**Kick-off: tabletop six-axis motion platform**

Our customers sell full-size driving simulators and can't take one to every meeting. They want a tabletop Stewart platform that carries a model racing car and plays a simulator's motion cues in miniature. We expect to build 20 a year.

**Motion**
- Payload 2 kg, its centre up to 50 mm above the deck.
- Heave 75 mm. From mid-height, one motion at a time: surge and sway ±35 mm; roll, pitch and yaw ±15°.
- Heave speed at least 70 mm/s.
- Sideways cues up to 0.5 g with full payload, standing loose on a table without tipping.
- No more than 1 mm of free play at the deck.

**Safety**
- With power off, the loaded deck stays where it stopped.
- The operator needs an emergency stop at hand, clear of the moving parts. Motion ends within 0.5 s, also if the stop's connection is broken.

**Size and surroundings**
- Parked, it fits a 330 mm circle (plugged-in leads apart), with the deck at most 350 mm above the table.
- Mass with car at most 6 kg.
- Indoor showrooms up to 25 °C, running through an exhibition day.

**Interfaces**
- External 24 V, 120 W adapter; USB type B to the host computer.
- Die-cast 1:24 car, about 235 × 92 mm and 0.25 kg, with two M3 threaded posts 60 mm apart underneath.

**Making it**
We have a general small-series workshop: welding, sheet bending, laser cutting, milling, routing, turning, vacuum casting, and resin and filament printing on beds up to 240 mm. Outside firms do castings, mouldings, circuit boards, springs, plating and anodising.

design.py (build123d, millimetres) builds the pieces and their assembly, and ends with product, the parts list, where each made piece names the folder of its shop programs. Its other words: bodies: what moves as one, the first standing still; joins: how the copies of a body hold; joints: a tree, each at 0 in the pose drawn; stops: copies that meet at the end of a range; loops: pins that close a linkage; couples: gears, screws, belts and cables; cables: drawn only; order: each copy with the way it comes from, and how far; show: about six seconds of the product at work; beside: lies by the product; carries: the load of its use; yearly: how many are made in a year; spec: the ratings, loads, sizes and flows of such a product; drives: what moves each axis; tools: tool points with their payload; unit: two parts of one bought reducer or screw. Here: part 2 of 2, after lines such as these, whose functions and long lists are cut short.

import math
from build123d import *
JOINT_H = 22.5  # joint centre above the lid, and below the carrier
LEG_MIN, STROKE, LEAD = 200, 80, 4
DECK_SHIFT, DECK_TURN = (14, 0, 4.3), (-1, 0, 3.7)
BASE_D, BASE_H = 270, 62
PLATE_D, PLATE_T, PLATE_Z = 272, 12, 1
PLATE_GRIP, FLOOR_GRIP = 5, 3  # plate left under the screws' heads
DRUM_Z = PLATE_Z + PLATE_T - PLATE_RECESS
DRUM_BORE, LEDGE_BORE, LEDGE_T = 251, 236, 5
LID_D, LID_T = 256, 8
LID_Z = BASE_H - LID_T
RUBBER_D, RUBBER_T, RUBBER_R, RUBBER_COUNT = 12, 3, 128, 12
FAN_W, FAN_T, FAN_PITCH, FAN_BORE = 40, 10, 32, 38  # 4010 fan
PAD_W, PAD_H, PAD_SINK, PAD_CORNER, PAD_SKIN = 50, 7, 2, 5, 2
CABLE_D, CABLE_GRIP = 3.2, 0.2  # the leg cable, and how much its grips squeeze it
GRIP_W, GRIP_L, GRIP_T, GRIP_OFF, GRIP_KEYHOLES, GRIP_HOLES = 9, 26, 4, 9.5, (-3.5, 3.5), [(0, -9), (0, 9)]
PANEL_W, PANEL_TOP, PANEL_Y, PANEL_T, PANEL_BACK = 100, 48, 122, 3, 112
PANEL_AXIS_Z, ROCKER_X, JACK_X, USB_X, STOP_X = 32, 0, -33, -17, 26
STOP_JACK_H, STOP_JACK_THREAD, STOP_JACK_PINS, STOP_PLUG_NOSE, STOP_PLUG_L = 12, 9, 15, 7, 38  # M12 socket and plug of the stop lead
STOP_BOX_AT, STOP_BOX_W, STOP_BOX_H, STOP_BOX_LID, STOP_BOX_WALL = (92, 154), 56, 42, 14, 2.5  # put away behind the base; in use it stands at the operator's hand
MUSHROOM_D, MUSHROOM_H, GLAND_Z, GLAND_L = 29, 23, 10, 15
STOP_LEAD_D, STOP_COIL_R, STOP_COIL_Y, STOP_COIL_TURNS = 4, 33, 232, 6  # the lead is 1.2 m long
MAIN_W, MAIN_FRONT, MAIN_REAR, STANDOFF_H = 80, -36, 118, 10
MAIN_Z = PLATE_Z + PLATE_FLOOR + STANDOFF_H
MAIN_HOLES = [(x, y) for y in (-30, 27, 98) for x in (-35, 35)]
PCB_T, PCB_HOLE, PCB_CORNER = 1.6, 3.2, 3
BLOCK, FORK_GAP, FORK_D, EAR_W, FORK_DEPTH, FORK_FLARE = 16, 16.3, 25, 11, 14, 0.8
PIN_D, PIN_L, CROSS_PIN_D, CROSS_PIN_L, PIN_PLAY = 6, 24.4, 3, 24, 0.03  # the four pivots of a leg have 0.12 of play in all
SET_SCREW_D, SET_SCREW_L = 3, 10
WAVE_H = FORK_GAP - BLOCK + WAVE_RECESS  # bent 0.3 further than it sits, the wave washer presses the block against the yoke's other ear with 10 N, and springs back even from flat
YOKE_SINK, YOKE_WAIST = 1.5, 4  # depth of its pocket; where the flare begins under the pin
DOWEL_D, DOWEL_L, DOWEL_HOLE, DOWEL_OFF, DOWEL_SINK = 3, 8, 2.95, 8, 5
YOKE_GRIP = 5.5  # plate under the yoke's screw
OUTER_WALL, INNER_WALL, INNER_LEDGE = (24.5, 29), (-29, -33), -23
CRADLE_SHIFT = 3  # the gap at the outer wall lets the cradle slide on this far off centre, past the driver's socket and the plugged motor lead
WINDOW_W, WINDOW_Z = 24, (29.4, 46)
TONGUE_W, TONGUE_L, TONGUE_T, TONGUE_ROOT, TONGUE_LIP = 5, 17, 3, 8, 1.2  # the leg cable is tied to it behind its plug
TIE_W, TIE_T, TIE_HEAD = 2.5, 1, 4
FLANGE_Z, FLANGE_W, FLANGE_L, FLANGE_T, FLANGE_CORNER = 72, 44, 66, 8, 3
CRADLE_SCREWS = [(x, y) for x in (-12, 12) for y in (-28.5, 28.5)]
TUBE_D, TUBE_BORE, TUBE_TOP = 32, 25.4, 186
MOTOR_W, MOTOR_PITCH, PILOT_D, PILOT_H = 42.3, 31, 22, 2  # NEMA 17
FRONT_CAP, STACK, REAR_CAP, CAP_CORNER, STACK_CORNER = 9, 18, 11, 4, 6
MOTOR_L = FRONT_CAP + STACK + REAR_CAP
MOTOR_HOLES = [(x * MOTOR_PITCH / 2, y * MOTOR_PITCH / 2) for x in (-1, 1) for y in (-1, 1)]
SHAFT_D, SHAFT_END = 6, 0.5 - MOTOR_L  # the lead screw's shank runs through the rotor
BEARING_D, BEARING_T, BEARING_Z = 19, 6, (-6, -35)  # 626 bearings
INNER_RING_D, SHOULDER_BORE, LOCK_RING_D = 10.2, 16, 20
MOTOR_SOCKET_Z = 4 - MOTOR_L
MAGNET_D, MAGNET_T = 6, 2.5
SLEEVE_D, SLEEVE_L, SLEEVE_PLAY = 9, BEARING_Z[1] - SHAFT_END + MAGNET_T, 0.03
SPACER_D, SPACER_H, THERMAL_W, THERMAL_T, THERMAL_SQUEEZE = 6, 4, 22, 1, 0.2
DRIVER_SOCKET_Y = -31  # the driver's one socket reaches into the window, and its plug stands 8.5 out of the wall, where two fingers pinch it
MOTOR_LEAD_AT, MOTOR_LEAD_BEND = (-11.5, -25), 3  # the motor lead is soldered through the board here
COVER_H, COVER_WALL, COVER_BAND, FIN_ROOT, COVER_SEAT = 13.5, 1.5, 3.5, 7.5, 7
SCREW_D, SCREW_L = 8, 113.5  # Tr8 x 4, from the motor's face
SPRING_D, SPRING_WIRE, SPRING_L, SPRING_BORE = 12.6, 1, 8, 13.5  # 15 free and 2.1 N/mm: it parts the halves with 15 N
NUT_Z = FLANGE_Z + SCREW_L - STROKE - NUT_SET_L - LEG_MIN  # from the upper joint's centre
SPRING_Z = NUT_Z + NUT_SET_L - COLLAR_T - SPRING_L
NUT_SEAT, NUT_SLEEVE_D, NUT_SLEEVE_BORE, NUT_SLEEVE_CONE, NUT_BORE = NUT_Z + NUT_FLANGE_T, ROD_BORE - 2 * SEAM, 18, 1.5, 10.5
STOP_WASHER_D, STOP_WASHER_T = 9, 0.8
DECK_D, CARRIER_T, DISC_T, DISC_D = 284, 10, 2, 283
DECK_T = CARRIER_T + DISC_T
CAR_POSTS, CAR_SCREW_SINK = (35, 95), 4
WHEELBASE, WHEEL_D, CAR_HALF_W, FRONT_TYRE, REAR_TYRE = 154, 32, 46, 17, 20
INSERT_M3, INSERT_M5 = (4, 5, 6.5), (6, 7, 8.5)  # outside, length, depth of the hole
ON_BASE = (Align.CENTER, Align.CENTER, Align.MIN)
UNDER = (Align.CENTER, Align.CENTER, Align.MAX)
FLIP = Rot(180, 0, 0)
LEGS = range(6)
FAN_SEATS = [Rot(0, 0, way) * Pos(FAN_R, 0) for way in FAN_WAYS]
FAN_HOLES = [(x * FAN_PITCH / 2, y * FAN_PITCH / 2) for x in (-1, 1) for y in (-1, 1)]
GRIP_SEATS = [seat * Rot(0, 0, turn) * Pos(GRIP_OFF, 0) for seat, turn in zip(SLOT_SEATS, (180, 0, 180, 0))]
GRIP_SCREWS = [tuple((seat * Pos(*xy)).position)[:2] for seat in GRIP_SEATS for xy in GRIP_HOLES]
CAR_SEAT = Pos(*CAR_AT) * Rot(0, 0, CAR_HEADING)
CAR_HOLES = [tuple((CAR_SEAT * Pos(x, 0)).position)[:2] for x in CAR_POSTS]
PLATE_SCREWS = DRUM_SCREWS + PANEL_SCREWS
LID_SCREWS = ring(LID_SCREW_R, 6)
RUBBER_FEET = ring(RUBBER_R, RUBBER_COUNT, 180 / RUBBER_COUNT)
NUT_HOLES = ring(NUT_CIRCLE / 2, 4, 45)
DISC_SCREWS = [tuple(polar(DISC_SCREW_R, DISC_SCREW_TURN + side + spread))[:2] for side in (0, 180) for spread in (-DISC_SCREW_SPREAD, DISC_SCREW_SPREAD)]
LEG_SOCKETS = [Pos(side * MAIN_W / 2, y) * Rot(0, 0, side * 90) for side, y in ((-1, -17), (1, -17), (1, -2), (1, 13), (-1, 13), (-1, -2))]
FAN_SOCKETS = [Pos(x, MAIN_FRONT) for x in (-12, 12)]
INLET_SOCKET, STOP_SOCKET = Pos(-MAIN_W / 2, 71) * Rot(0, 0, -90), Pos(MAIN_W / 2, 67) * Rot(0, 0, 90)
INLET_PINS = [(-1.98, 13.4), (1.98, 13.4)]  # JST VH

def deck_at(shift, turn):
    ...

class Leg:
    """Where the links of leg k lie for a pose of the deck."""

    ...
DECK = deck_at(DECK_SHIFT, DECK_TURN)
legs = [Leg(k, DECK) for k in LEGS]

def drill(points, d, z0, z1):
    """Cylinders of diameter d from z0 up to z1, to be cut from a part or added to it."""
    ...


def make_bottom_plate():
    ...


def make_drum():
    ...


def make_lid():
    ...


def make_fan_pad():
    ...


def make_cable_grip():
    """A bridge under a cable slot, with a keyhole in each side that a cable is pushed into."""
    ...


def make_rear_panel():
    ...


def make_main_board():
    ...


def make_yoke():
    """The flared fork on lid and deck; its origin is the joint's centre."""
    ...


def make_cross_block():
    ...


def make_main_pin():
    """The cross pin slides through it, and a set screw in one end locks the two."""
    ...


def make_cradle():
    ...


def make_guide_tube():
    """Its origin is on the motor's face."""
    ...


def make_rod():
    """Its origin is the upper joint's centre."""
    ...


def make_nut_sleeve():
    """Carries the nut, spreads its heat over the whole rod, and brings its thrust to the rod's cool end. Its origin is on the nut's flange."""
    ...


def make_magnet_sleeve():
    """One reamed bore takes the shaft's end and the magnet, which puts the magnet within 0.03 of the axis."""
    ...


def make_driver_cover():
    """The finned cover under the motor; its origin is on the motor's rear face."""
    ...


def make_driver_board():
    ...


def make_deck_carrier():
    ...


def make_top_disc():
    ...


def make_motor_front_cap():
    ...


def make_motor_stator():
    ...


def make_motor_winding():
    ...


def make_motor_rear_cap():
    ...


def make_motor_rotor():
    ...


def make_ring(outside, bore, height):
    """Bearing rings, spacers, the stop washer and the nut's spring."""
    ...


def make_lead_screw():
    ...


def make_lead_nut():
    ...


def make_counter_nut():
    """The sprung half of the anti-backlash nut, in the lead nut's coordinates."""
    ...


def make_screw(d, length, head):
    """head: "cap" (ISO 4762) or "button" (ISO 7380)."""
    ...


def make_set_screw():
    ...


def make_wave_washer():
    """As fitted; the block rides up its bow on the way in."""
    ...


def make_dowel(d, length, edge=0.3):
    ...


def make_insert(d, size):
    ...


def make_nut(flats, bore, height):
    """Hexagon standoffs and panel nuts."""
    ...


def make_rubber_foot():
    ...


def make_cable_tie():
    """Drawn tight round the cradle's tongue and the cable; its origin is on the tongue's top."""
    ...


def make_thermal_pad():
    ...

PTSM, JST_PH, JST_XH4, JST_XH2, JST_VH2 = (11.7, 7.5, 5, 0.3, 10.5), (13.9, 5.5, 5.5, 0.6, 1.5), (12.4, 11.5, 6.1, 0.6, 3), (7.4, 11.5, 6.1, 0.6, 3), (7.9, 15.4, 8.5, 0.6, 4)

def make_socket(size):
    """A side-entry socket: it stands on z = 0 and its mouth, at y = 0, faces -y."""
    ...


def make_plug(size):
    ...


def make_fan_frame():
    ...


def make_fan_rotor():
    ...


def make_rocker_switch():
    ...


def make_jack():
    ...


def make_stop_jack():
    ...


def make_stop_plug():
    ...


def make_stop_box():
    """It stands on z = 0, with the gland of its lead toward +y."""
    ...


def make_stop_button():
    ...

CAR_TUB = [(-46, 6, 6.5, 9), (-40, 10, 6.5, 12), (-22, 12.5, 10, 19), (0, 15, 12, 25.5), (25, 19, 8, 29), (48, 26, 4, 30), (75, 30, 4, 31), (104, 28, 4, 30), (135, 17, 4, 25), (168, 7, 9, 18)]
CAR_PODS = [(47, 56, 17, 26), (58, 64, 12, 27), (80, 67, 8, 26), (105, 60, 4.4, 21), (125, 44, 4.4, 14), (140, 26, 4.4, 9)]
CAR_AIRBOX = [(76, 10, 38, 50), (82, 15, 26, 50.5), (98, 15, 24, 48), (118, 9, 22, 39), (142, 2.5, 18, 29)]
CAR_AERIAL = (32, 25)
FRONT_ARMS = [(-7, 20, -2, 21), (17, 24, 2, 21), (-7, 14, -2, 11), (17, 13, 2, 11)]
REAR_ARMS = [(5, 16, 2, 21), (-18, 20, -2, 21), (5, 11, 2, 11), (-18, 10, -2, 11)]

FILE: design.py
def make_car_body():
    with BuildPart() as car:
        with BuildSketch(Plane.XY.offset(3)):  # floor
            half = [(24, 8), (32, 36), (46, 41), (118, 39), (134, 24), (166, 21)]
            Polygon(*[(x, -y) for x, y in half], *reversed(half), align=None)
        extrude(amount=2)
        for rows in (CAR_TUB, CAR_PODS, CAR_AIRBOX):
            for x, width, low, high in rows:
                with BuildSketch(Plane.YZ.offset(x)):
                    with Locations((0, (low + high) / 2)):
                        RectangleRounded(width, high - low, 0.4 * min(width, high - low))
            loft(ruled=True)
        with BuildSketch(Plane.XY.offset(24)):  # cockpit
            with Locations((62, 0)):
                SlotOverall(25, 15)
        extrude(amount=8.5, mode=Mode.SUBTRACT)
        with Locations((66, 0, 31)):  # helmet
            Sphere(6)
            Cylinder(4, 8, align=UNDER)
        with Locations((76, 0, 44.5)):  # air intake
            Cylinder(3.3, 8, rotation=(0, 90, 0), mode=Mode.SUBTRACT)
        with Locations((48, -20, 21.5), (48, 20, 21.5)):  # sidepod inlets
            Box(6, 10, 4, mode=Mode.SUBTRACT)
        with Locations((82, 0, 51)):  # camera
            Box(3, 1.6, 4)
            with Locations((0, 0, 2)):
                Box(4, 12, 1.6)
        with BuildSketch(Plane(Pos(63, 0, 35) * Rot(0, 14, 0))):  # halo
            Ellipse(19, 12)
            Ellipse(16.8, 10, mode=Mode.SUBTRACT)
        extrude(amount=2)
        with BuildSketch(Plane.XZ):  # halo pillar, rear wing pylon
            Polygon((37, 27), (40, 27), (47.3, 40), (45.3, 40.8), align=None)
            Polygon((158, 17), (164, 15), (173, 38), (169, 38), align=None)
        extrude(amount=0.8, both=True)
        with BuildSketch(Plane.XZ):  # rear wing, beam wing
            Polygon((164, 38), (174, 36.5), (184, 43.5), (183, 44.7), (173, 38.8), (164, 39.3), align=None)
            Polygon((163, 15), (175, 18), (175, 19.4), (163, 16.4), align=None)
        extrude(amount=25, both=True)
        for side in (-1, 1):
            with BuildSketch(Plane.XZ.offset(side * 25)):  # rear end plates
                Polygon((169, 15), (177, 17), (186, 38), (185, 45.4), (163, 40), (163, 36), (169, 29), align=None)
            extrude(amount=0.7, both=True)
            with BuildSketch(Plane.XZ.offset(side * 46)):  # front end plates
                Polygon((-39, 3.5), (-18, 3.5), (-18, 17.5), (-22, 18), (-36, 13.5), align=None)
            extrude(amount=0.7, both=True)
        for y, lead, rise in ((-46, -38, 8), (-22, -44, 10.5), (0, -48, 6), (22, -44, 10.5), (46, -38, 8)):  # front wing
            with BuildSketch(Plane.XZ.offset(y)):
                Polygon((lead, 4), (lead + 11, 4.3), (-19, 4 + rise), (-19.5, 5.2 + rise), (lead + 10, 6.8), (lead, 5.2), align=None)
        loft(ruled=True)
        struts = [*drill([CAR_AERIAL], 1.4, 4, 32), Pos(*CAR_AERIAL, 30.5) * Solid.make_box(4, 1, 1.2).moved(Pos(0, -0.5, 0))]
        for side in (-1, 1):
            struts += [Pos(49, side * 22, 31.5) * Solid.make_box(3, 9, 3).moved(Pos(-1.5, -4.5, -1.5)), *drill([(49, side * 22)], 1.6, 24, 31)]  # mirrors
            for axle, tyre, arms in ((0, FRONT_TYRE, FRONT_ARMS), (WHEELBASE, REAR_TYRE, REAR_ARMS)):  # uprights and wishbones
                hub = side * (CAR_HALF_W - tyre)
                struts.append(Solid.make_cylinder(7.5, 3, Plane((axle, hub, WHEEL_D / 2), z_dir=(0, -side, 0))))
                for root_x, root_z, end_x, end_z in arms:
                    a, b = Vector(axle + root_x, side * 2, root_z), Vector(axle + end_x, hub - side * 1.5, end_z)
                    struts.append(Solid.make_cylinder(0.7, (b - a).length, Plane(a, z_dir=b - a)))
        add(struts)
        add(drill([(x, 0) for x in CAR_POSTS], 7, 0, 4))
        add(drill([(x, 0) for x in CAR_POSTS], 3, 0, 6), mode=Mode.SUBTRACT)
    return car.part


def make_car_wheel(width):
    with BuildPart() as wheel:
        Cylinder(WHEEL_D / 2, width, align=ON_BASE)
        fillet(wheel.edges().filter_by(GeomType.CIRCLE), 2.8)
        with Locations((0, 0, width)):
            Hole(10.5, 1.2)
            Cone(4, 1.5, 1.2, align=UNDER)
    return wheel.part


# ---------------------------------------------------------------- assembly

MAIN = Pos(0, 0, MAIN_Z + PCB_T)
PANEL = [Pos(x, PANEL_Y, PANEL_AXIS_Z) * Rot(-90, 0, 0) for x in (ROCKER_X, JACK_X, STOP_X)]
FANS = [Pos(0, 0, LID_Z - FAN_T) * seat for seat in FAN_SEATS]
PADS = [Pos(0, 0, BASE_H - PAD_SINK) * seat for seat in FAN_SEATS]
GRIPS = [Pos(0, 0, LID_Z) * seat for seat in GRIP_SEATS]
CAR = DECK * CAR_SEAT
STOP_BOX, STOP_PLUG = Pos(*STOP_BOX_AT), PANEL[2] * Pos(0, 0, STOP_JACK_H)
DRIVER_SOCKET = Pos(0, DRIVER_SOCKET_Y)
MOTOR_SOCKET = Pos(0, -MOTOR_W / 2 - JST_PH[1], MOTOR_SOCKET_Z - JST_PH[2] / 2 + 1)
YOKE_FOOT = Pos(0, 0, -JOINT_H - YOKE_SINK)
yokes = [leg.foot for leg in legs] + [leg.head * FLIP for leg in legs]
blocks = [leg.low_block for leg in legs] + [leg.high_block for leg in legs]
pins = [block * Rot(turn, 0, 0) for block, turn in zip(blocks, [90] * 6 + [-90, 90] * 3)]  # z points to the set screw, which faces inward or outward
TIE = Pos(0, INNER_WALL[1] - TONGUE_L + (3 * TONGUE_LIP + TIE_W) / 2, WINDOW_Z[0])

if __name__ == "__main__":
    yoke, block, main_pin, cross_pin, dowel = make_yoke(), make_cross_block(), make_main_pin(), make_dowel(CROSS_PIN_D, CROSS_PIN_L), make_dowel(DOWEL_D, DOWEL_L)
    cradle, tube, rod, sleeve, cover, driver, pad = make_cradle(), make_guide_tube(), make_rod(), make_magnet_sleeve(), make_driver_cover(), make_driver_board(), make_fan_pad()
    grip, tie, wave_washer, nut_sleeve = make_cable_grip(), make_cable_tie(), make_wave_washer(), make_nut_sleeve()
    front_cap, stator, winding, rear_cap, rotor = make_motor_front_cap(), make_motor_stator(), make_motor_winding(), make_motor_rear_cap(), make_motor_rotor()
    outer_ring, inner_ring, lock_ring = make_ring(BEARING_D, INNER_RING_D + 0.1, BEARING_T), make_ring(INNER_RING_D, SHAFT_D, BEARING_T), make_ring(LOCK_RING_D, SHOULDER_BORE, PILOT_H)
    counter_nut, nut_spring = make_counter_nut(), make_ring(SPRING_D, SPRING_D - 2 * SPRING_WIRE, SPRING_L)
    lead_screw, lead_nut, stop_washer, set_screw = make_lead_screw(), make_lead_nut(), make_ring(STOP_WASHER_D, 3.2, STOP_WASHER_T), make_set_screw()
    magnet, spacer, thermal_pad, standoff, rubber_foot = make_dowel(MAGNET_D, MAGNET_T, 0.15), make_ring(SPACER_D, 3.2, SPACER_H), make_thermal_pad(), make_nut(5.5, 3, STANDOFF_H), make_rubber_foot()
    m3x8, m3x10, m3x12, m3x20, m3x40 = (make_screw(3, length, "cap") for length in (8, 10, 12, 20, 40))
    button, yoke_screw, insert, yoke_insert = make_screw(3, 6, "button"), make_screw(5, 12, "button"), make_insert(3, INSERT_M3), make_insert(5, INSERT_M5)
    sockets, plugs = ({size: make(size) for size in (PTSM, JST_PH, JST_XH4, JST_XH2, JST_VH2)} for make in (make_socket, make_plug))
    fan_frame, fan_rotor, front_wheel, rear_wheel = make_fan_frame(), make_fan_rotor(), make_car_wheel(FRONT_TYRE), make_car_wheel(REAR_TYRE)
    assembly = Compound(children=[
        Pos(0, 0, PLATE_Z) * make_bottom_plate(),  # Bottom plate-1
        make_drum(),  # Drum-1
        Pos(0, 0, LID_Z) * make_lid(),  # Lid-1
        make_rear_panel(),  # Rear panel-1
        Pos(0, 0, MAIN_Z) * make_main_board(),  # Main board-1
        *[at * pad for at in PADS],  # Fan pad
        *[at * grip for at in GRIPS],  # Cable grip
        *[Pos(*xy, LID_Z - GRIP_T) * FLIP * m3x8 for xy in GRIP_SCREWS],  # Grip screw
        *[at * fan_frame for at in FANS],  # Fan frame
        *[at * fan_rotor for at in FANS],  # Fan rotor
        *[at * Pos(*xy) * FLIP * m3x20 for at in FANS for xy in FAN_HOLES],  # Fan screw
        *[at * Pos(*xy) * FLIP * insert for at in PADS for xy in FAN_HOLES],  # Pad insert
        *[Pos(*xy, LID_Z) * FLIP * insert for xy in LID_SCREWS + GRIP_SCREWS],  # Lid insert
        *[Pos(*xy, LID_Z - LEDGE_T) * FLIP * m3x10 for xy in LID_SCREWS],  # Lid screw
        *[Pos(*xy, DRUM_Z) * FLIP * insert for xy in PLATE_SCREWS],  # Drum insert
        *[Pos(*xy, DRUM_Z - PLATE_GRIP) * FLIP * m3x10 for xy in PLATE_SCREWS],  # Plate screw
        *[Pos(*xy, RUBBER_T) * rubber_foot for xy in RUBBER_FEET],  # Rubber foot
        *[Pos(*xy, MAIN_Z - STANDOFF_H) * standoff for xy in MAIN_HOLES],  # Standoff
        *[Pos(*xy, MAIN_Z - STANDOFF_H - FLOOR_GRIP) * FLIP * button for xy in MAIN_HOLES],  # Standoff screw
        *[MAIN * Pos(*xy) * button for xy in MAIN_HOLES],  # Board screw
        PANEL[0] * Rot(0, 0, 90) * make_rocker_switch(),  # Power switch-1
        PANEL[1] * make_jack(),  # Power jack-1
        PANEL[1] * Pos(0, 0, -PANEL_T - 2) * make_nut(10, 8, 2),  # Jack nut-1
        PANEL[2] * make_stop_jack(),  # Stop jack-1
        PANEL[2] * Pos(0, 0, -PANEL_T - 3) * make_nut(19, 16, 3),  # Stop jack nut-1
        STOP_PLUG * make_stop_plug(),  # Stop plug-1
        STOP_BOX * make_stop_box(),  # Stop box-1
        STOP_BOX * Pos(0, 0, STOP_BOX_H) * make_stop_button(),  # Stop button-1
        *[MAIN * at * sockets[JST_XH4] for at in LEG_SOCKETS],  # Leg socket
        *[MAIN * at * plugs[JST_XH4] for at in LEG_SOCKETS],  # Leg plug
        *[MAIN * at * sockets[JST_XH2] for at in (*FAN_SOCKETS, STOP_SOCKET)],  # Small socket
        *[MAIN * at * plugs[JST_XH2] for at in (*FAN_SOCKETS, STOP_SOCKET)],  # Small plug
        MAIN * INLET_SOCKET * sockets[JST_VH2],  # Inlet socket-1
        MAIN * INLET_SOCKET * plugs[JST_VH2],  # Inlet plug-1
        *[at * yoke for at in yokes[:6]],  # Base yoke
        *[at * yoke for at in yokes[6:]],  # Deck yoke
        *[at * YOKE_FOOT * FLIP * yoke_insert for at in yokes],  # Yoke insert
        *[at * YOKE_FOOT * Pos(0, 0, -YOKE_GRIP) * FLIP * yoke_screw for at in yokes],  # Yoke screw
        *[at * YOKE_FOOT * Pos(DOWEL_OFF, 0, -DOWEL_SINK) * dowel for at in yokes],  # Yoke dowel
        *[at * block for at in blocks],  # Cross block
        *[at * main_pin for at in pins],  # Main pin
        *[at * Pos(0, 0, CROSS_PIN_D / 2 + SET_SCREW_L) * set_screw for at in pins],  # Set screw
        *[at * Pos(BLOCK / 2 + WAVE_H, 0, 0) * Rot(0, -90, 0) * wave_washer for at in yokes],  # Wave washer
        *[at * Pos(-CROSS_PIN_L / 2, 0, 0) * Rot(0, 90, 0) * cross_pin for at in blocks],  # Cross pin
        *[leg.tube * cradle for leg in legs],  # Cradle
        *[leg.tube * TIE * tie for leg in legs],  # Cable tie
        *[leg.motor * tube for leg in legs],  # Guide tube
        *[leg.motor * Pos(*xy) * insert for leg in legs for xy in CRADLE_SCREWS],  # Cradle insert
        *[leg.motor * Pos(*xy, FLANGE_T / 2) * m3x8 for leg in legs for xy in CRADLE_SCREWS],  # Cradle screw
        *[leg.motor * Pos(*xy, FLANGE_T / 2) * m3x8 for leg in legs for xy in MOTOR_HOLES],  # Motor screw
        *[leg.motor * front_cap for leg in legs],  # Motor front cap
        *[leg.motor * stator for leg in legs],  # Motor stator
        *[leg.motor * winding for leg in legs],  # Motor winding
        *[leg.motor * rear_cap for leg in legs],  # Motor rear cap
        *[leg.motor * rotor for leg in legs],  # Motor rotor
        *[leg.motor * Pos(0, 0, z) * outer_ring for leg in legs for z in BEARING_Z],  # Bearing outer ring
        *[leg.motor * Pos(0, 0, z) * inner_ring for leg in legs for z in BEARING_Z],  # Bearing inner ring
        *[leg.motor * lock_ring for leg in legs],  # Motor lock ring
        *[leg.motor * MOTOR_SOCKET * sockets[JST_PH] for leg in legs],  # Motor socket
        *[leg.motor * MOTOR_SOCKET * plugs[JST_PH] for leg in legs],  # Motor plug
        *[leg.motor * Pos(0, 0, BEARING_Z[1] - SLEEVE_L) * sleeve for leg in legs],  # Magnet sleeve
        *[leg.motor * Pos(0, 0, SHAFT_END - MAGNET_T) * magnet for leg in legs],  # Encoder magnet
        *[leg.driver * Pos(*xy) * spacer for leg in legs for xy in MOTOR_HOLES],  # Board spacer
        *[leg.driver * Pos(0, 0, -PCB_T) * driver for leg in legs],  # Driver board
        *[leg.driver * DRIVER_SOCKET * sockets[PTSM] for leg in legs],  # Driver socket
        *[leg.driver * DRIVER_SOCKET * plugs[PTSM] for leg in legs],  # Driver plug
        *[leg.driver * Pos(0, 0, -PCB_T) * thermal_pad for leg in legs],  # Thermal pad
        *[leg.motor * Pos(0, 0, -MOTOR_L) * cover for leg in legs],  # Driver cover
        *[leg.motor * Pos(*xy, -MOTOR_L - COVER_SEAT) * FLIP * m3x40 for leg in legs for xy in MOTOR_HOLES],  # Cover screw
        *[leg.motor * lead_screw for leg in legs],  # Lead screw
        *[leg.motor * Pos(0, 0, SCREW_L) * stop_washer for leg in legs],  # Stop washer
        *[leg.motor * Pos(0, 0, SCREW_L + STOP_WASHER_T) * button for leg in legs],  # Stop screw
        *[leg.rod * rod for leg in legs],  # Rod
        *[leg.rod * Pos(0, 0, NUT_SEAT) * nut_sleeve for leg in legs],  # Nut sleeve
        *[leg.rod * Pos(0, 0, NUT_Z) * lead_nut for leg in legs],  # Lead nut
        *[leg.rod * Pos(0, 0, NUT_Z) * counter_nut for leg in legs],  # Counter nut
        *[leg.rod * Pos(0, 0, SPRING_Z) * nut_spring for leg in legs],  # Nut spring
        *[leg.rod * Pos(*xy, NUT_Z) * FLIP * m3x10 for leg in legs for xy in NUT_HOLES],  # Nut screw
        DECK * Pos(0, 0, -DECK_T) * make_deck_carrier(),  # Deck carrier-1
        DECK * Pos(0, 0, -DISC_T) * make_top_disc(),  # Top disc-1
        *[DECK * Pos(*xy, -DISC_T) * insert for xy in DISC_SCREWS],  # Deck insert
        *[DECK * Pos(*xy) * button for xy in DISC_SCREWS],  # Disc screw
        CAR * make_car_body(),  # Car body-1
        *[CAR * Pos(0, side * (CAR_HALF_W - FRONT_TYRE), WHEEL_D / 2) * Rot(-side * 90, 0, 0) * front_wheel for side in (-1, 1)],  # Car front wheel
        *[CAR * Pos(WHEELBASE, side * (CAR_HALF_W - REAR_TYRE), WHEEL_D / 2) * Rot(-side * 90, 0, 0) * rear_wheel for side in (-1, 1)],  # Car rear wheel
        *[DECK * Pos(*xy, CAR_SCREW_SINK - DECK_T) * FLIP * m3x12 for xy in CAR_HOLES],  # Car screw
    ])

# ---------------------------------------------------------------- product


def copies(name, group, each=1):
    """The names of one group's copies of a piece that comes in groups of so many."""
    return [f"{name}-{group * each + n + 1}" for n in range(each)]


def at(place, *point):
    return list((place * Pos(*point)).position)


def way(place, *direction):
    return list((place * Pos(*direction)).position - place.position)


def step(names, place, direction, travel):
    return {"put": names, "from": way(place, *direction), "travel": travel}


WORLD = Location()
UP, DOWN = (0, 0, 1), (0, 0, -1)
FOOT_SWING, HEAD_SWING = 45, 60  # what the universal joints allow, each way from straight


def leg_bodies(k):
    one = lambda *names: [f"{name}-{k + 1}" for name in names]
    many = lambda each, *names: [copy for name in names for copy in copies(name, k, each)]
    return {
        f"lower cross {k + 1}": one("Cross block", "Main pin", "Cross pin", "Set screw"),
        f"tube {k + 1}": one("Cradle", "Guide tube", "Motor front cap", "Motor stator", "Motor winding", "Motor rear cap", "Motor lock ring", "Motor socket", "Motor plug",
                             "Driver board", "Driver socket", "Driver plug", "Thermal pad", "Driver cover", "Cable tie")
        + many(2, "Bearing outer ring") + many(4, "Cradle insert", "Cradle screw", "Motor screw", "Board spacer", "Cover screw"),
        f"screw {k + 1}": one("Motor rotor", "Encoder magnet", "Magnet sleeve", "Lead screw", "Stop washer", "Stop screw") + many(2, "Bearing inner ring"),
        f"rod {k + 1}": one("Rod", "Nut sleeve", "Lead nut", "Counter nut", "Nut spring") + many(4, "Nut screw"),
        f"upper cross {k + 1}": [f"{name}-{k + 7}" for name in ("Cross block", "Main pin", "Cross pin", "Set screw")],
    }


def hinge(name, on, moves, centre, axis, limit, before, after):
    """A pivot of a universal joint; it is straight when the z axes of before and after agree."""
    a, b = Plane(before).z_dir, Plane(after).z_dir
    bent = math.degrees(math.atan2(a.cross(b).dot(axis), a.dot(b)))
    return {"name": name, "type": "hinge", "on": on, "moves": moves, "at": list(centre.position), "axis": list(axis), "range": [round(-limit - bent, 1), round(limit - bent, 1)]}


def leg_joints(k):
    leg, n = legs[k], k + 1
    return [
        hinge(f"foot lean {n}", "base", f"lower cross {n}", leg.foot, leg.foot_pin, FOOT_SWING, leg.foot, leg.low_block),
        hinge(f"foot swing {n}", f"lower cross {n}", f"tube {n}", leg.foot, leg.cradle_pin, FOOT_SWING, leg.low_block, leg.tube),
        {"name": f"leg {n}", "type": "turn-slide", "on": f"tube {n}", "moves": f"rod {n}", "at": at(leg.tube, 0, 0, TUBE_TOP - 20), "axis": list(leg.way),
         "range": {"slide": [round(-leg.out, 2), round(STROKE - leg.out, 2)], "turn": [-90, 90]},
         "after": {f"leg {j + 1}.slide": round(STROKE / 2 - legs[j].out, 1) for j in LEGS if j != k}},
        {"name": f"motor {n}", "type": "hinge", "on": f"tube {n}", "moves": f"screw {n}", "at": at(leg.motor, 0, 0, -MOTOR_L / 2), "axis": list(leg.way)},
        hinge(f"head swing {n}", f"rod {n}", f"upper cross {n}", leg.head, leg.rod_pin, HEAD_SWING, leg.rod, leg.high_block),
    ]


def yoke_group(n, name):
    """The wave washer is stuck into its recess with the joint's grease, and grips the block until it is pinned."""
    place = yokes[n - 1]
    return {"group": f"yoke {n}", "steps": [
        {"put": [name]},
        step([f"Yoke insert-{n}"], place, DOWN, 12),
        {"put": [f"Wave washer-{n}"], "path": [way(place, -3, 0, 0), way(place, 0, 0, 15)]},
        step([f"Cross block-{n}"], place, UP, 30)]}


def pin_steps(n):
    """The main pin goes through fork and block, and a screwdriver in its slot lines up its cross hole; the cross pin slides in by hand, and the set screw locks it."""
    return [step([f"Main pin-{n}"], pins[n - 1], UP, 30), step([f"Cross pin-{n}"], blocks[n - 1], (1, 0, 0), 30), step([f"Set screw-{n}"], pins[n - 1], UP, 20)]


def leg_path(leg):
    """Backward from its place: up off the lid's dowel, along the head pin until the fork is off its block, and outward."""
    rise = Vector(UP) + Plane(leg.high_block).z_dir
    aside = leg.rod_pin.cross(Vector(UP)).normalized()
    aside *= math.copysign(FORK_D - 3, aside.dot(leg.foot.position - leg.head.position))
    return [list(rise / rise.Z * (DOWEL_L - DOWEL_SINK + 0.1)), list(aside), way(leg.head, 0, 160, 0)]


def leg_steps(k):
    """A leg is built on the bench, brought in from the side, and dropped into the lid with its fork round the deck's block."""
    leg, n = legs[k], k + 1
    one = lambda *names: [f"{name}-{n}" for name in names]
    motor = one("Motor front cap", "Motor stator", "Motor winding", "Motor rear cap", "Motor lock ring", "Motor socket", "Motor rotor", "Lead screw")
    return [{"group": f"leg {n}", "steps": [
        {"put": motor + copies("Bearing outer ring", k, 2) + copies("Bearing inner ring", k, 2)},
        step(one("Magnet sleeve"), leg.tube, DOWN, 10),
        step(one("Encoder magnet"), leg.tube, DOWN, 10),
        step(copies("Board spacer", k, 4), leg.tube, DOWN, 10),
        {"group": f"driver {n}", "steps": [{"put": one("Driver board")}, step(one("Driver socket"), leg.tube, UP, 10), step(one("Thermal pad"), leg.tube, DOWN, 10)]},
        step([f"@driver {n}"], leg.tube, DOWN, 15),
        step(one("Driver cover"), leg.tube, DOWN, 20),
        step(copies("Cover screw", k, 4), leg.tube, DOWN, 50),
        step(one("Motor plug"), leg.tube, (0, -1, 0), 10),  # in the open, before the cradle goes on; its lead stays inside the cradle
        step(one("Guide tube"), leg.tube, UP, 125),
        step(copies("Motor screw", k, 4), leg.tube, UP, 20),
        {"group": f"rod {n}", "steps": [{"put": one("Nut sleeve")}, step(one("Lead nut"), leg.rod, DOWN, 20), step(copies("Nut screw", k, 4), leg.rod, DOWN, 20),
                                        step(one("Nut spring"), leg.rod, UP, 100), step(one("Counter nut"), leg.rod, UP, 100), step(one("Rod"), leg.rod, UP, 115)]},
        step([f"@rod {n}"], leg.tube, UP, 125),
        step(one("Stop washer"), leg.tube, UP, 45),
        step(one("Stop screw"), leg.tube, UP, 45),
        {"group": f"cradle {n}", "steps": [{"put": one("Cradle")}, step(copies("Cradle insert", k, 4), leg.tube, UP, 10)]},
        {"put": [f"@cradle {n}"], "path": [way(leg.tube, 0, 0, -2), way(leg.tube, 0, -CRADLE_SHIFT, 0), way(leg.tube, 55, 0, 0)]},
        step(copies("Cradle screw", k, 4), leg.tube, UP, 20),
        step(one("Driver plug"), leg.tube, (0, -1, 0), 25),
        {"put": one("Cable tie"), "in_place": "tied"},
        yoke_group(n, f"Base yoke-{n}"),
        step([f"@yoke {n}"], leg.low_block, DOWN, 30),
        *pin_steps(n)]},
        {"put": [f"@leg {n}"], "path": leg_path(leg)},
        step(one("Yoke screw"), WORLD, DOWN, 60)]

# The deck gets its yokes and blocks on the bench, and rests on an assembly stand until the last leg is pinned.
DECK_STEPS = [
    {"group": "carrier", "steps": [
        {"put": ["Deck carrier-1"]},
        step(copies("Yoke dowel", 1, 6), DECK, DOWN, 10),
        step(copies("Deck insert", 0, 4), DECK, UP, 10),
        *[one for k in LEGS for one in (yoke_group(k + 7, f"Deck yoke-{k + 1}"), step([f"@yoke {k + 7}"], DECK, DOWN, 15), step([f"Yoke screw-{k + 7}"], DECK, UP, 20))]]},
    step(["@carrier"], legs[0].high_block, UP, 30)]


def pose(shift, turn, seconds):
    """The six leg lengths that put the deck there."""
    return {"move": {f"leg {k + 1}.slide": round(Leg(k, deck_at(shift, turn)).out - legs[k].out, 1) for k in LEGS}, "seconds": seconds}


def made(folder, material, finish):
    return {"folder": folder, "material": material, "finish": finish}


def bought(name, material, finish, grams, **more):
    return {"bought": name, "material": material, "finish": finish, "grams": grams, **more}


def tapped(d, pitch, points, z0, z1, male=False):
    return [{"male": male, "d": d, "pitch": pitch, "from": [x, y, z0], "to": [x, y, z1]} for x, y in points]


ORANGE, BLUE, RED = "#f2601c plastic", "#1a2796 plastic", "#8c1622 plastic"
STEPPER = ("NEMA 17 linear stepper motor 42.3 x 38, 1.8 deg, 2 A, 1.1 ohm, 0.4 N m, on preloaded bearings for 220 N of thrust; "
           "its shaft is a lead screw Tr8x4 (P2), 113.5 long and end tapped M3, with a spring-loaded anti-backlash nut")
FAN = "fan with brushless motor 40 x 40 x 10, 24 V 1.2 W"
MODEL_CAR = "die-cast model Formula 1 car, 1:24"
STOP_STATION = "emergency stop station 56 x 56 x 42 with 29 mm mushroom head, latching, turn to release, 1 NC, 24 V 3 A, with cable gland"
JACK = "panel jack 5.5 x 2.5, 24 V 5 A, M8 x 1"

# Each leg's cable: its free loop over the lid, its grip and keyhole, and the service loop that lets the bottom plate be lowered.
CABLE_RUNS = [
    ([(-14, -39, 77), (-9, -85, 77), (-46, -87, 79)], (1, 0), [(-72, -74, 21), (-102, -48, 15), (-96, -22, 18)]),
    ([(21, -33, 99), (17, -40, 80), (43, -67, 72)], (2, 0), [(61, -73, 23), (96, -58, 15), (96, -30, 18)]),
    ([(52, -16, 124), (40, -33, 165), (5, -42, 142), (-2, -50, 102), (12, -50, 83), (89, -20, 81)], (3, 1), [(107, -3, 23), (107, 34, 15), (89, 43, 16)]),
    ([(19, 32, 105), (23, 8, 102), (73, -11, 92)], (3, 0), [(103, 2, 23), (104, 45, 21), (86, 53, 22)]),
    ([(-20, 38, 101), (-27, 24, 95), (-75, -2, 80)], (0, 0), [(-103, 8, 19), (-105, 42, 16), (-88, 52, 18)]),
    ([(-9, -14, 94), (-17, -30, 75), (-66, -10, 76)], (0, 1), [(-100, 0, 17), (-111, 24, 18), (-93, 36, 29)]),
]


def run(body, place, point, direction):
    return [body, at(place, *point), way(place, *direction)]


def plug_end(body, place, size, across=0, way_out=-1):
    return run(body, place, (across, -size[4], size[2] / 2), (0, way_out, 0))


def loop(start, points, end):
    """A smooth run from start to end through the points; those within 20 mm of the start move with it."""
    line = [Vector(point) for point in (start[1], *points, end[1])]
    return [start, *([start[0] if (b - line[0]).length < 20 else "base", list(b), list((b - a).normalized() + (c - b).normalized())] for a, b, c in zip(line, line[1:], line[2:])), end]


def leg_cable(k):
    """From the driver, under the tie on the cradle's tongue and through the grip under the lid, to the main board."""
    tube, (above, (grip, hole), below) = f"tube {k + 1}", CABLE_RUNS[k]
    plug = run(tube, legs[k].driver * DRIVER_SOCKET, (0, -PTSM[4], CABLE_D / 2), (0, -1, 0))
    tied = run(tube, legs[k].tube, (0, INNER_WALL[1] - TONGUE_L, WINDOW_Z[0] + CABLE_D / 2), (0, -1, 0))
    top, bottom = (run("base", GRIPS[grip], (GRIP_KEYHOLES[hole], 0, z), DOWN) for z in (LID_T / 2, -GRIP_T))
    return {"d": CABLE_D, "finish": "black rubber", "through": [
        plug, *loop(tied, above, top), *loop(bottom, below, plug_end("base", MAIN * LEG_SOCKETS[k], JST_XH4, way_out=1))]}


def motor_lead(k):
    """Four wires, 35 long, from the motor's plug up and over into the board: twice what the plug needs to come out. They are drawn as one"""
    leg, tube, bend = legs[k], f"tube {k + 1}", MOTOR_LEAD_BEND
    back = leg.motor * MOTOR_SOCKET * Pos(0, -JST_PH[4], JST_PH[2] / 2)
    x, y = MOTOR_LEAD_AT[0], MOTOR_LEAD_AT[1] - (MOTOR_SOCKET.position.Y - JST_PH[4])
    return {"d": 1, "finish": "red plastic", "through": [
        *(run(tube, back, *point) for point in (((0, 0, 0), (0, -1, 0)), ((0, -bend, bend), UP), ((0, 0, 2 * bend), (0, 1, 0)), ((-y, y, 2 * bend), (-1, 0, 0)),
                                                ((x + 2 * bend, y, 2 * bend), (-1, 0, 0)), ((x, y, 0), DOWN))),
        run(tube, leg.driver, (*MOTOR_LEAD_AT, 0), DOWN)]}


def stop_lead():
    """From the plug on the rear panel, through a coil of its spare length, to the stop box."""
    middle, quarters = Pos(STOP_X + STOP_COIL_R, STOP_COIL_Y, STOP_LEAD_D / 2), 4 * STOP_COIL_TURNS - 2
    coil = [run("base", middle * Rot(0, 0, -90 * n), (-STOP_COIL_R, 0, (quarters - n) * STOP_LEAD_D / 4), (0, 1, 0)) for n in range(quarters + 1)]
    return {"d": STOP_LEAD_D, "finish": "black rubber", "through": [
        run("base", STOP_PLUG, (0, 0, STOP_PLUG_L), UP), *coil, run("base", STOP_BOX, (0, STOP_BOX_W / 2 + GLAND_L, GLAND_Z), (0, -1, 0))]}


def wire(d, colour, *through):
    return {"d": d, "finish": f"{colour} plastic", "through": list(through)}


# Rails:
#   24 V, 5 A: external adapter, jack, rocker switch, inlet plug (1 mm2), 5 A blade fuse on the main board.
#   24 V legs, 4.2 A: through the 10 A relay and a MOSFET in series; six leg cables (0.7 A each, behind 1.1 A resettable fuses) and two fan leads (0.05 A each, behind a 0.3 A one).
#     The relay closes dry, then the MOSFET charges the rail's 872 uF at 1.5 A. The stop button and the controller's watchdog open both, and the controller
#     measures the rail behind each at every start, so that it refuses to run with a welded contact or a shorted MOSFET.
#   5 V, 1 A and 3.3 V, 0.1 A: converters on the main board, ahead of the relay, for the controller and its CAN transceiver. USB carries data only, through a TVS array at its socket.
#   3.3 V, 0.1 A on each driver board: its own converter, for microcontroller, encoder and CAN transceiver.
# Motor 1 to 6: TMC2209 bridges (2 A, 2.8 A peak) on its driver board, by the motor lead (4 x 0.22 mm2), which is soldered in, so that the board has one socket and
#   the leg's two plugs can't be swapped. The sense resistors limit a phase to 0.77 A, which is 0.15 N m:
#   1.3 W in the windings, and 4 W with iron and driver at full speed. At 8 K/W a motor stays under 60 C, running or blocked, and its PETG flange bears 70.
# Screw 1 to 6: at 60 N and 80 mm/s, 9.7 W go in and 4.9 W stay in nut and screw. The aluminium nut sleeve spreads this over the rod's length, and no plastic touches
#   the nut: run so without a pause in a room of 25 C, the nut settles at 72 C and the PETG of rod and tube at 61 C (70 C if no air passed the breather).
#   More force is for seconds only: each driver works out its screw's loss from speed and load angle, and the controller slows all legs while one's mean over a minute passes 4.9 W.
# Encoder 1 to 6: AS5047D on the driver board, 0.8 under the shaft's magnet; read by the driver, which reports on the CAN pair of the leg cable (4 x 0.22 mm2).
# Stop button: in its own box, which the operator sets in front of the base, by a 1.2 m lead (2 x 0.5 mm2) to the stop jack and two wires to the stop socket.
#   With the lead pulled out or cut, the legs get no power. A capacitor holds the relay for 0.2 s more, in which the legs brake under power and report their lengths;
#   the controller keeps these, and the screws hold them. Only after switching on do the legs home, slowly and at a third of the current, against their lower stops.
# Fans: twin leads to the fan sockets.
# There are no brakes: without power the detent torque (0.015 N m) and the sprung nut's drag (0.011 N m) hold 96 N a leg through the 4 mm lead, at a friction of 0.1.
#   The rated payload puts 12 N on a leg in the working range, and under 85 N wherever the universal joints let the deck go, so it stays where it is stopped.
CABLES = [
    *[leg_cable(k) for k in LEGS],
    *[motor_lead(k) for k in LEGS],
    stop_lead(),
    wire(1.8, "red", run("base", PANEL[1], (2, 0, -16), DOWN), run("base", WORLD, ((JACK_X + ROCKER_X) / 2 + 1, 92, PANEL_AXIS_Z + 3), (1, 0, 0.1)),
         run("base", PANEL[0], (0, -3.5, -17), UP)),
    wire(1.8, "red", *loop(run("base", PANEL[0], (0, 3.5, -17), DOWN), [(-12, 89, 28), (-44, 91, 28), (-60, 82, 25)], plug_end("base", MAIN * INLET_SOCKET, JST_VH2, INLET_PINS[0][0], 1))),
    wire(1.8, "black", *loop(run("base", PANEL[1], (-2, 0, -16), DOWN), [(-44, 94, 30), (-64, 90, 23), (-68, 76, 20)], plug_end("base", MAIN * INLET_SOCKET, JST_VH2, INLET_PINS[1][0], 1))),
    *[wire(1.3, "yellow", *loop(run("base", PANEL[2], (2.5 * side, 0, -STOP_JACK_PINS), DOWN), [(39, 83 + side, 32 - side), (59 - side, 75, 26 - side)],
                                plug_end("base", MAIN * STOP_SOCKET, JST_XH2, 1.25 * side, 1))) for side in (-1, 1)],
    *[wire(1.2, colour, *loop(run("base", FANS[k], (-FAN_W / 2, side * (8 - pin), 2), (-1, 0, 0)), [(side * (pin - 26), -40, 42), (side * (pin - 34), -84 - pin, 32), (side * (pin - 14), -84 - pin, 22)],
                              plug_end("base", MAIN * FAN_SOCKETS[k], JST_XH2, side * pin, 1))) for k, side in enumerate((1, -1)) for colour, pin in (("red", -1.25), ("black", 1.25))],
]
product = {
    "name": "Six-axis Stewart platform simulator",
    "yearly": 20,
    "pieces": {
        "Bottom plate": made("bottom_plate", "ABS", ORANGE),
        "Drum": made("drum", "ABS", ORANGE),
        "Lid": made("lid", "ABS", ORANGE),
        "Rear panel": made("rear_panel", "PETG", ORANGE),
        "Fan pad": made("fan_pad", "PETG", ORANGE),
        "Cable grip": made("cable_grip", "PETG", "black plastic"),
        "Main board": made("main_board", "FR4", "green plastic"),
        "Base yoke": made("yoke", "PETG", BLUE),
        "Deck yoke": made("yoke", "PETG", RED),
        "Cross block": made("cross_block", "acetal (POM)", "#e6d2da plastic"),
        "Main pin": made("main_pin", "stainless steel 303", "stainless steel"),
        "Cradle": made("cradle", "PETG", BLUE),
        "Guide tube": made("guide_tube", "PETG", BLUE),
        "Rod": made("rod", "PETG", RED),
        "Nut sleeve": made("nut_sleeve", "aluminium 6061-T6", "aluminium"),
        "Magnet sleeve": made("magnet_sleeve", "aluminium 6061-T6", "aluminium"),
        "Driver cover": made("driver_cover", "aluminium 6061-T6", "black anodised"),
        "Driver board": made("driver_board", "FR4", "black plastic"),
        "Deck carrier": made("deck_carrier", "ABS", ORANGE),
        "Top disc": made("top_disc", "ABS", "#2c2c2e plastic"),
        "Motor front cap": bought(STEPPER, "aluminium", "aluminium", 26, threads=tapped(3, 0.5, MOTOR_HOLES, 0, -FRONT_CAP)),
        "Motor stator": bought(STEPPER, "steel", "black paint", 120),
        "Motor winding": bought(STEPPER, "copper", "copper", 32),
        "Motor rear cap": bought(STEPPER, "aluminium", "aluminium", 34),
        "Motor rotor": bought(STEPPER, "steel", "steel", 46),
        "Motor lock ring": bought(STEPPER, "steel", "blackened steel", 1.8),
        "Motor socket": bought(STEPPER, "PA6", "white plastic", 0.5),
        "Bearing outer ring": bought(STEPPER, "steel", "steel", 6),
        "Bearing inner ring": bought(STEPPER, "steel", "steel", 2.3),
        "Lead screw": bought(STEPPER, "stainless steel 304", "stainless steel", 43, threads=tapped(3, 0.5, [(0, 0)], SCREW_L, SCREW_L - 8)),
        "Lead nut": bought(STEPPER, "brass", "brass", 11),
        "Counter nut": bought(STEPPER, "brass", "brass", 4),
        "Nut spring": bought(STEPPER, "spring steel", "steel", 1.1),
        "Encoder magnet": bought("neodymium encoder magnet 6 x 2.5, N35H, diametrically magnetised", "neodymium", "nickel", 0.5),
        "Board spacer": bought("aluminium spacer 6 x 3.2 x 4", "aluminium", "black anodised", 0.2),
        "Thermal pad": bought("insulating thermal pad 22 x 22 x 1", "silicone", "grey rubber", 1.2),
        "Stop washer": bought("large washer ISO 7093 M3", "stainless steel 304", "stainless steel", 0.4),
        "Set screw": {"bought": "ISO4026 M3x10"},
        "Wave washer": bought("light wave spring washer 9 x 3.2 x 0.2, one bow, 0.9 mm free, 58 N/mm", "spring steel", "steel", 0.09, flexible=True),
        "Cable tie": bought("cable tie 2.5 x 100, trimmed", "PA6", "black plastic", 0.1),
        "Cross pin": {"bought": "ISO2338 3x24"},
        "Yoke dowel": {"bought": "ISO2338 3x8"},
        "Yoke screw": {"bought": "ISO7380 M5x12"},
        "Yoke insert": {"bought": "INSERT M5x7"},
        **{name: {"bought": "INSERT M3x5"} for name in ("Pad insert", "Lid insert", "Drum insert", "Cradle insert", "Deck insert")},
        **{name: {"bought": "ISO7380 M3x6", "finish": "zinc steel"} for name in ("Standoff screw", "Board screw", "Stop screw", "Disc screw")},
        **{name: {"bought": f"ISO4762 M3x{length}", "finish": "zinc steel"} for name, length in
           (("Cradle screw", 8), ("Grip screw", 8), ("Motor screw", 8), ("Nut screw", 10), ("Lid screw", 10), ("Plate screw", 10), ("Car screw", 12), ("Fan screw", 20), ("Cover screw", 40))},
        "Standoff": bought("hexagon spacer M3 x 10, tapped through", "brass", "brass", 1.6, threads=tapped(3, 0.5, [(0, 0)], 0, STANDOFF_H)),
        "Rubber foot": {"bought": "FOOT 12x3"},
        "Fan frame": bought(FAN, "PBT-GF30", "black plastic", 10),
        "Fan rotor": bought(FAN, "PBT-GF30", "black plastic", 4),
        "Power switch": {"bought": "SWITCH rocker"},
        "Power jack": bought(JACK, "brass", "nickel", 4, threads=tapped(8, 1, [(0, 0)], 0, -8, True)),
        "Jack nut": bought("panel nut M8 x 1", "brass", "nickel", 0.7, threads=tapped(8, 1, [(0, 0)], 0, 2)),
        "Stop jack": bought("M12 panel socket, female, A-coded, 4 A, body M16 x 1.5", "brass", "nickel", 14,
                            threads=tapped(16, 1.5, [(0, 0)], 0, -STOP_JACK_THREAD, True) + tapped(12, 1, [(0, 0)], STOP_JACK_H, STOP_JACK_H - STOP_PLUG_NOSE - 1)),
        "Stop jack nut": bought("panel nut M16 x 1.5", "brass", "nickel", 2.5, threads=tapped(16, 1.5, [(0, 0)], 0, 3)),
        "Stop plug": bought("M12 plug, male, A-coded, 4 A, moulded on a lead of 1.2 m", "PVC", "black plastic", 14, threads=tapped(12, 1, [(0, 0)], 0, -STOP_PLUG_NOSE, True)),
        "Stop box": bought(STOP_STATION, "ABS", "#f2c500 plastic", 42),
        "Stop button": bought(STOP_STATION, "PA6", "red plastic", 20),
        "Leg socket": bought("JST S4B-XH-A socket, 4 ways, 3 A", "PA6", "white plastic", 0.7),
        "Leg plug": bought("JST XHP-4 plug, 4 ways, 3 A", "PA6", "white plastic", 0.5),
        "Small socket": bought("JST S2B-XH-A socket, 2 ways, 3 A", "PA6", "white plastic", 0.4),
        "Small plug": bought("JST XHP-2 plug, 2 ways, 3 A", "PA6", "white plastic", 0.3),
        "Inlet socket": bought("JST S2P-VH socket, 2 ways, 10 A", "PA6", "white plastic", 1),
        "Inlet plug": bought("JST VHR-2N plug, 2 ways, 10 A", "PA6", "white plastic", 0.9),
        "Motor plug": bought("JST PHR-6 plug, 6 ways, 2 A", "PA6", "white plastic", 0.3),
        "Driver socket": bought("Phoenix PTSM 0,5/4-HH-2,5-THR socket, 4 ways, 6 A", "PA6", "black plastic", 0.6),
        "Driver plug": bought("Phoenix PTSM 0,5/4-P-2,5 plug, 4 ways, 6 A", "PA6", "black plastic", 1.3),
        "Car body": bought(MODEL_CAR, "zinc", "#15161f paint", 210, threads=tapped(3, 0.5, [(x, 0) for x in CAR_POSTS], 0, 6)),
        "Car front wheel": bought(MODEL_CAR, "PVC", "black rubber", 9),
        "Car rear wheel": bought(MODEL_CAR, "PVC", "black rubber", 11),
    },
    "bodies": {
        "base": ["Bottom plate-1"],
        **{name: parts for k in LEGS for name, parts in leg_bodies(k).items()},
        "deck": ["Deck carrier-1", "Top disc-1", "Car body-1", *copies("Deck yoke", 0, 6), *copies("Yoke insert", 1, 6), *copies("Yoke screw", 1, 6), *copies("Yoke dowel", 1, 6),
                 *copies("Wave washer", 1, 6), *copies("Deck insert", 0, 4), *copies("Disc screw", 0, 4), *copies("Car front wheel", 0, 2), *copies("Car rear wheel", 0, 2), *copies("Car screw", 0, 2)],
        **{f"fan {n}": [f"Fan rotor-{n}"] for n in (1, 2)},
    },
    "joins": [
        *[[f"Yoke dowel-{n}", "Lid-1" if n <= 6 else "Deck carrier-1", "press"] for n in range(1, 13)],
        # The knurled inserts are melted in with a hot tip, not pressed cold
        *[[f"Yoke insert-{n}", f"Base yoke-{n}" if n <= 6 else f"Deck yoke-{n - 6}", "press"] for n in range(1, 13)],
        *[[copy, f"Cradle-{k + 1}", "press"] for k in LEGS for copy in copies("Cradle insert", k, 4)],
        *[[copy, f"Fan pad-{k + 1}", "press"] for k in (0, 1) for copy in copies("Pad insert", k, 4)],
        *[[copy, host, "press"] for name, count, host in (("Lid insert", 14, "Lid-1"), ("Drum insert", 6, "Drum-1"), ("Deck insert", 4, "Deck carrier-1")) for copy in copies(name, 0, count)],
        *[[copy, "Rear panel-1", "press"] for copy in copies("Drum insert", 3, 2)],
        *[[copy, "Bottom plate-1", "glue"] for copy in copies("Rubber foot", 0, RUBBER_COUNT)],  # self-adhesive, like the thermal pads
        ["Power switch-1", "Rear panel-1", "snap"],
        *[[f"{name}-{k + 1}", f"Magnet sleeve-{k + 1}", "glue"] for k in LEGS for name in ("Lead screw", "Encoder magnet")],  # retaining compound
        *[[f"Cable tie-{k + 1}", f"Cradle-{k + 1}", "tie"] for k in LEGS],
        *[[f"Thermal pad-{k + 1}", f"Driver board-{k + 1}", "glue"] for k in LEGS],
        *[[f"Nut sleeve-{k + 1}", f"Rod-{k + 1}", "glue"] for k in LEGS],  # the seat takes the push and the keys the torque; 6400 mm2 of toughened epoxy take the pull
        *[[f"Driver socket-{k + 1}", f"Driver board-{k + 1}", "solder"] for k in LEGS],
        *[[copy, "Main board-1", "solder"] for copy in (*copies("Leg socket", 0, 6), *copies("Small socket", 0, 3), "Inlet socket-1")],
        # Set screws and stop screws go in with thread-locker.
        *[[f"Set screw-{n}", f"Main pin-{n}", "glue"] for n in range(1, 13)],
        *[[f"Stop screw-{k + 1}", f"Lead screw-{k + 1}", "glue"] for k in LEGS],
        # The plugs are held by their housings' detents and latches, and come out by hand
        *[[f"{name} plug-{n + 1}", f"{name} socket-{n + 1}", "press"] for name, count in (("Leg", 6), ("Small", 3), ("Inlet", 1), ("Motor", 6), ("Driver", 6)) for n in range(count)],
    ],
    "joints": [
        *[joint for k in LEGS for joint in leg_joints(k)],
        hinge("head lean 1", "upper cross 1", "deck", legs[0].head, legs[0].head_pin, HEAD_SWING, legs[0].high_block, legs[0].head),
        *[{"name": f"fan {k + 1}", "type": "hinge", "on": "base", "moves": f"fan {k + 1}", "at": at(FANS[k], 0, 0, FAN_T / 2), "axis": UP} for k in (0, 1)],
    ],
    "loops": [{"between": [f"upper cross {k + 1}", "deck"], "at": at(legs[k].head, ear * (FORK_D + FORK_GAP) / 4, 0, 0), "axis": list(legs[k].head_pin)} for k in LEGS[1:] for ear in (-1, 1)],
    # It is the motor that drives the slide, and the rod's twist adds 0.011 mm a degree, which the controller allows for
    "couples": [{"follows": f"motor {n}", "drive": f"leg {n}.slide", "ratio": -360 / LEAD, "between": [f"Lead screw-{n}", f"Lead nut-{n}"], "unit": True} for n in range(1, 7)],
    "stops": [stop for k in LEGS for stop in (
        {"joint": f"leg {k + 1}.slide", "at": round(-legs[k].out, 2), "between": [f"Rod-{k + 1}", f"Guide tube-{k + 1}"]},
        {"joint": f"leg {k + 1}.slide", "at": round(STROKE - legs[k].out, 2), "between": [f"Counter nut-{k + 1}", f"Stop washer-{k + 1}"]})],
    # Through the 4 mm lead at 58%, and with the nut's drag, 60 N takes 0.077 N m, which the motor gives at 1200 rpm; its current limit is the 120 N peak. With the full payload and
    # 0.5 g sideways, a leg is asked for 35 N within +-40 mm, +-20 deg of the middle, one motion at a time; far corners ask up to the peak, and are for the controller to avoid.
    # The feet's tipping line is then 124 mm out in every direction: 9 N m holds the base down against 7.5 N m. The fans run whenever the legs have power.
    "drives": [{"joint": f"leg {n}.slide", "by": [f"Motor stator-{n}", f"Motor rotor-{n}"], "rated": 60, "peak": 120, "speed": 80, "brake": False} for n in range(1, 7)]
    + [{"joint": f"fan {n}", "by": [f"Fan frame-{n}", f"Fan rotor-{n}"], "rated": 0.0005, "peak": 0.001, "speed": 36000, "brake": False} for n in (1, 2)],
    "tools": [{"on": "Top disc-1", "at": list(DECK.position), "payload_kg": 2}],
    "cables": CABLES,
    "order": [
        {"put": ["Lid-1"]},
        step(copies("Lid insert", 0, 14), WORLD, DOWN, 10),
        step(copies("Yoke dowel", 0, 6), WORLD, UP, 10),
        *[one for k in (0, 1) for one in (
            {"group": f"pad {k + 1}", "steps": [{"put": [f"Fan pad-{k + 1}"]}, step(copies("Pad insert", k, 4), WORLD, DOWN, 10)]},
            step([f"@pad {k + 1}"], WORLD, UP, 15),
            step([f"Fan frame-{k + 1}", f"Fan rotor-{k + 1}"], WORLD, DOWN, 15),
            step(copies("Fan screw", k, 4), WORLD, DOWN, 30))],
        {"group": "drum", "steps": [{"put": ["Drum-1"]}, step(copies("Drum insert", 0, 6), WORLD, DOWN, 10)]},
        step(["@drum"], WORLD, DOWN, 30),
        step(copies("Lid screw", 0, 6), WORLD, DOWN, 55),
        *leg_steps(0),
        *DECK_STEPS,
        *pin_steps(7),
        *[one for k in LEGS[1:] for one in (*leg_steps(k), *pin_steps(k + 7))],
        step(copies("Cable grip", 0, 4), WORLD, DOWN, 55),
        step(copies("Grip screw", 0, 8), WORLD, DOWN, 55),
        {"group": "tray", "steps": [
            {"put": ["Bottom plate-1"]},
            step(copies("Rubber foot", 0, RUBBER_COUNT), WORLD, DOWN, 10),
            {"group": "panel", "steps": [
                {"put": ["Rear panel-1"]},
                step(copies("Drum insert", 3, 2), WORLD, DOWN, 10),
                step(["Power jack-1"], WORLD, (0, 1, 0), 35),
                step(["Jack nut-1"], WORLD, (0, -1, 0), 20),
                step(["Stop jack-1"], WORLD, (0, 1, 0), 35),
                step(["Stop jack nut-1"], WORLD, (0, -1, 0), 20),
                step(["Power switch-1"], WORLD, (0, 1, 0), 35)]},
            step(["@panel"], WORLD, UP, 20),
            step(copies("Plate screw", 3, 2), WORLD, DOWN, 20),
            step(copies("Standoff", 0, 6), WORLD, UP, 20),
            step(copies("Standoff screw", 0, 6), WORLD, DOWN, 15),
            {"group": "board", "steps": [{"put": ["Main board-1"]}, step([*copies("Leg socket", 0, 6), *copies("Small socket", 0, 3), "Inlet socket-1"], WORLD, UP, 15)]},
            {"put": ["@board"], "path": [[0, -3, 0], [0, 0, 2], [0, -35, 0], [0, 0, 40]]},
            step(copies("Board screw", 0, 6), WORLD, UP, 20),
            *[step([f"Leg plug-{k + 1}"], LEG_SOCKETS[k], (0, -1, 0), 15) for k in LEGS],
            *[step([name], place, (0, -1, 0), 12) for name, place in zip((*copies("Small plug", 0, 3), "Inlet plug-1"), (*FAN_SOCKETS, STOP_SOCKET, INLET_SOCKET))]]},
        step(["@tray"], WORLD, DOWN, 50),
        step(copies("Plate screw", 0, 6), WORLD, DOWN, 20),
        step(["Top disc-1"], DECK, UP, 10),
        step(copies("Disc screw", 0, 4), DECK, UP, 10),
        step(["Car body-1", *copies("Car front wheel", 0, 2), *copies("Car rear wheel", 0, 2)], DECK, UP, 20),
        step(copies("Car screw", 0, 2), DECK, DOWN, 25),
        step(["Stop plug-1"], WORLD, (0, 1, 0), 25),
        step(["Stop box-1", "Stop button-1"], WORLD, (0, 1, 0), 60),
    ],
    "show": [pose((0, 0, 42), (0, 0, 0), 1), pose((0, -15, 42), (-16, 0, 0), 0.9), pose((0, 15, 42), (16, 0, 0), 1.2), pose((20, 0, 42), (0, -14, 6), 0.9),
             pose((-20, 0, 42), (0, 14, -6), 1.1), pose((0, 0, 42), (0, 0, 20), 0.8), pose((0, 0, 68), (0, 0, 0), 0.7), pose(DECK_SHIFT, DECK_TURN, 1.2)],
    "beside": ["Stop box-1", "Stop button-1"],
    "carries": [{"on": ["Top disc-1"], "newtons": 20}],
    "spec": {"grams": 5250, "volts": 24, "watts": 120, "mates": [["Guide tube-1", "NEMA 17"]]},
}
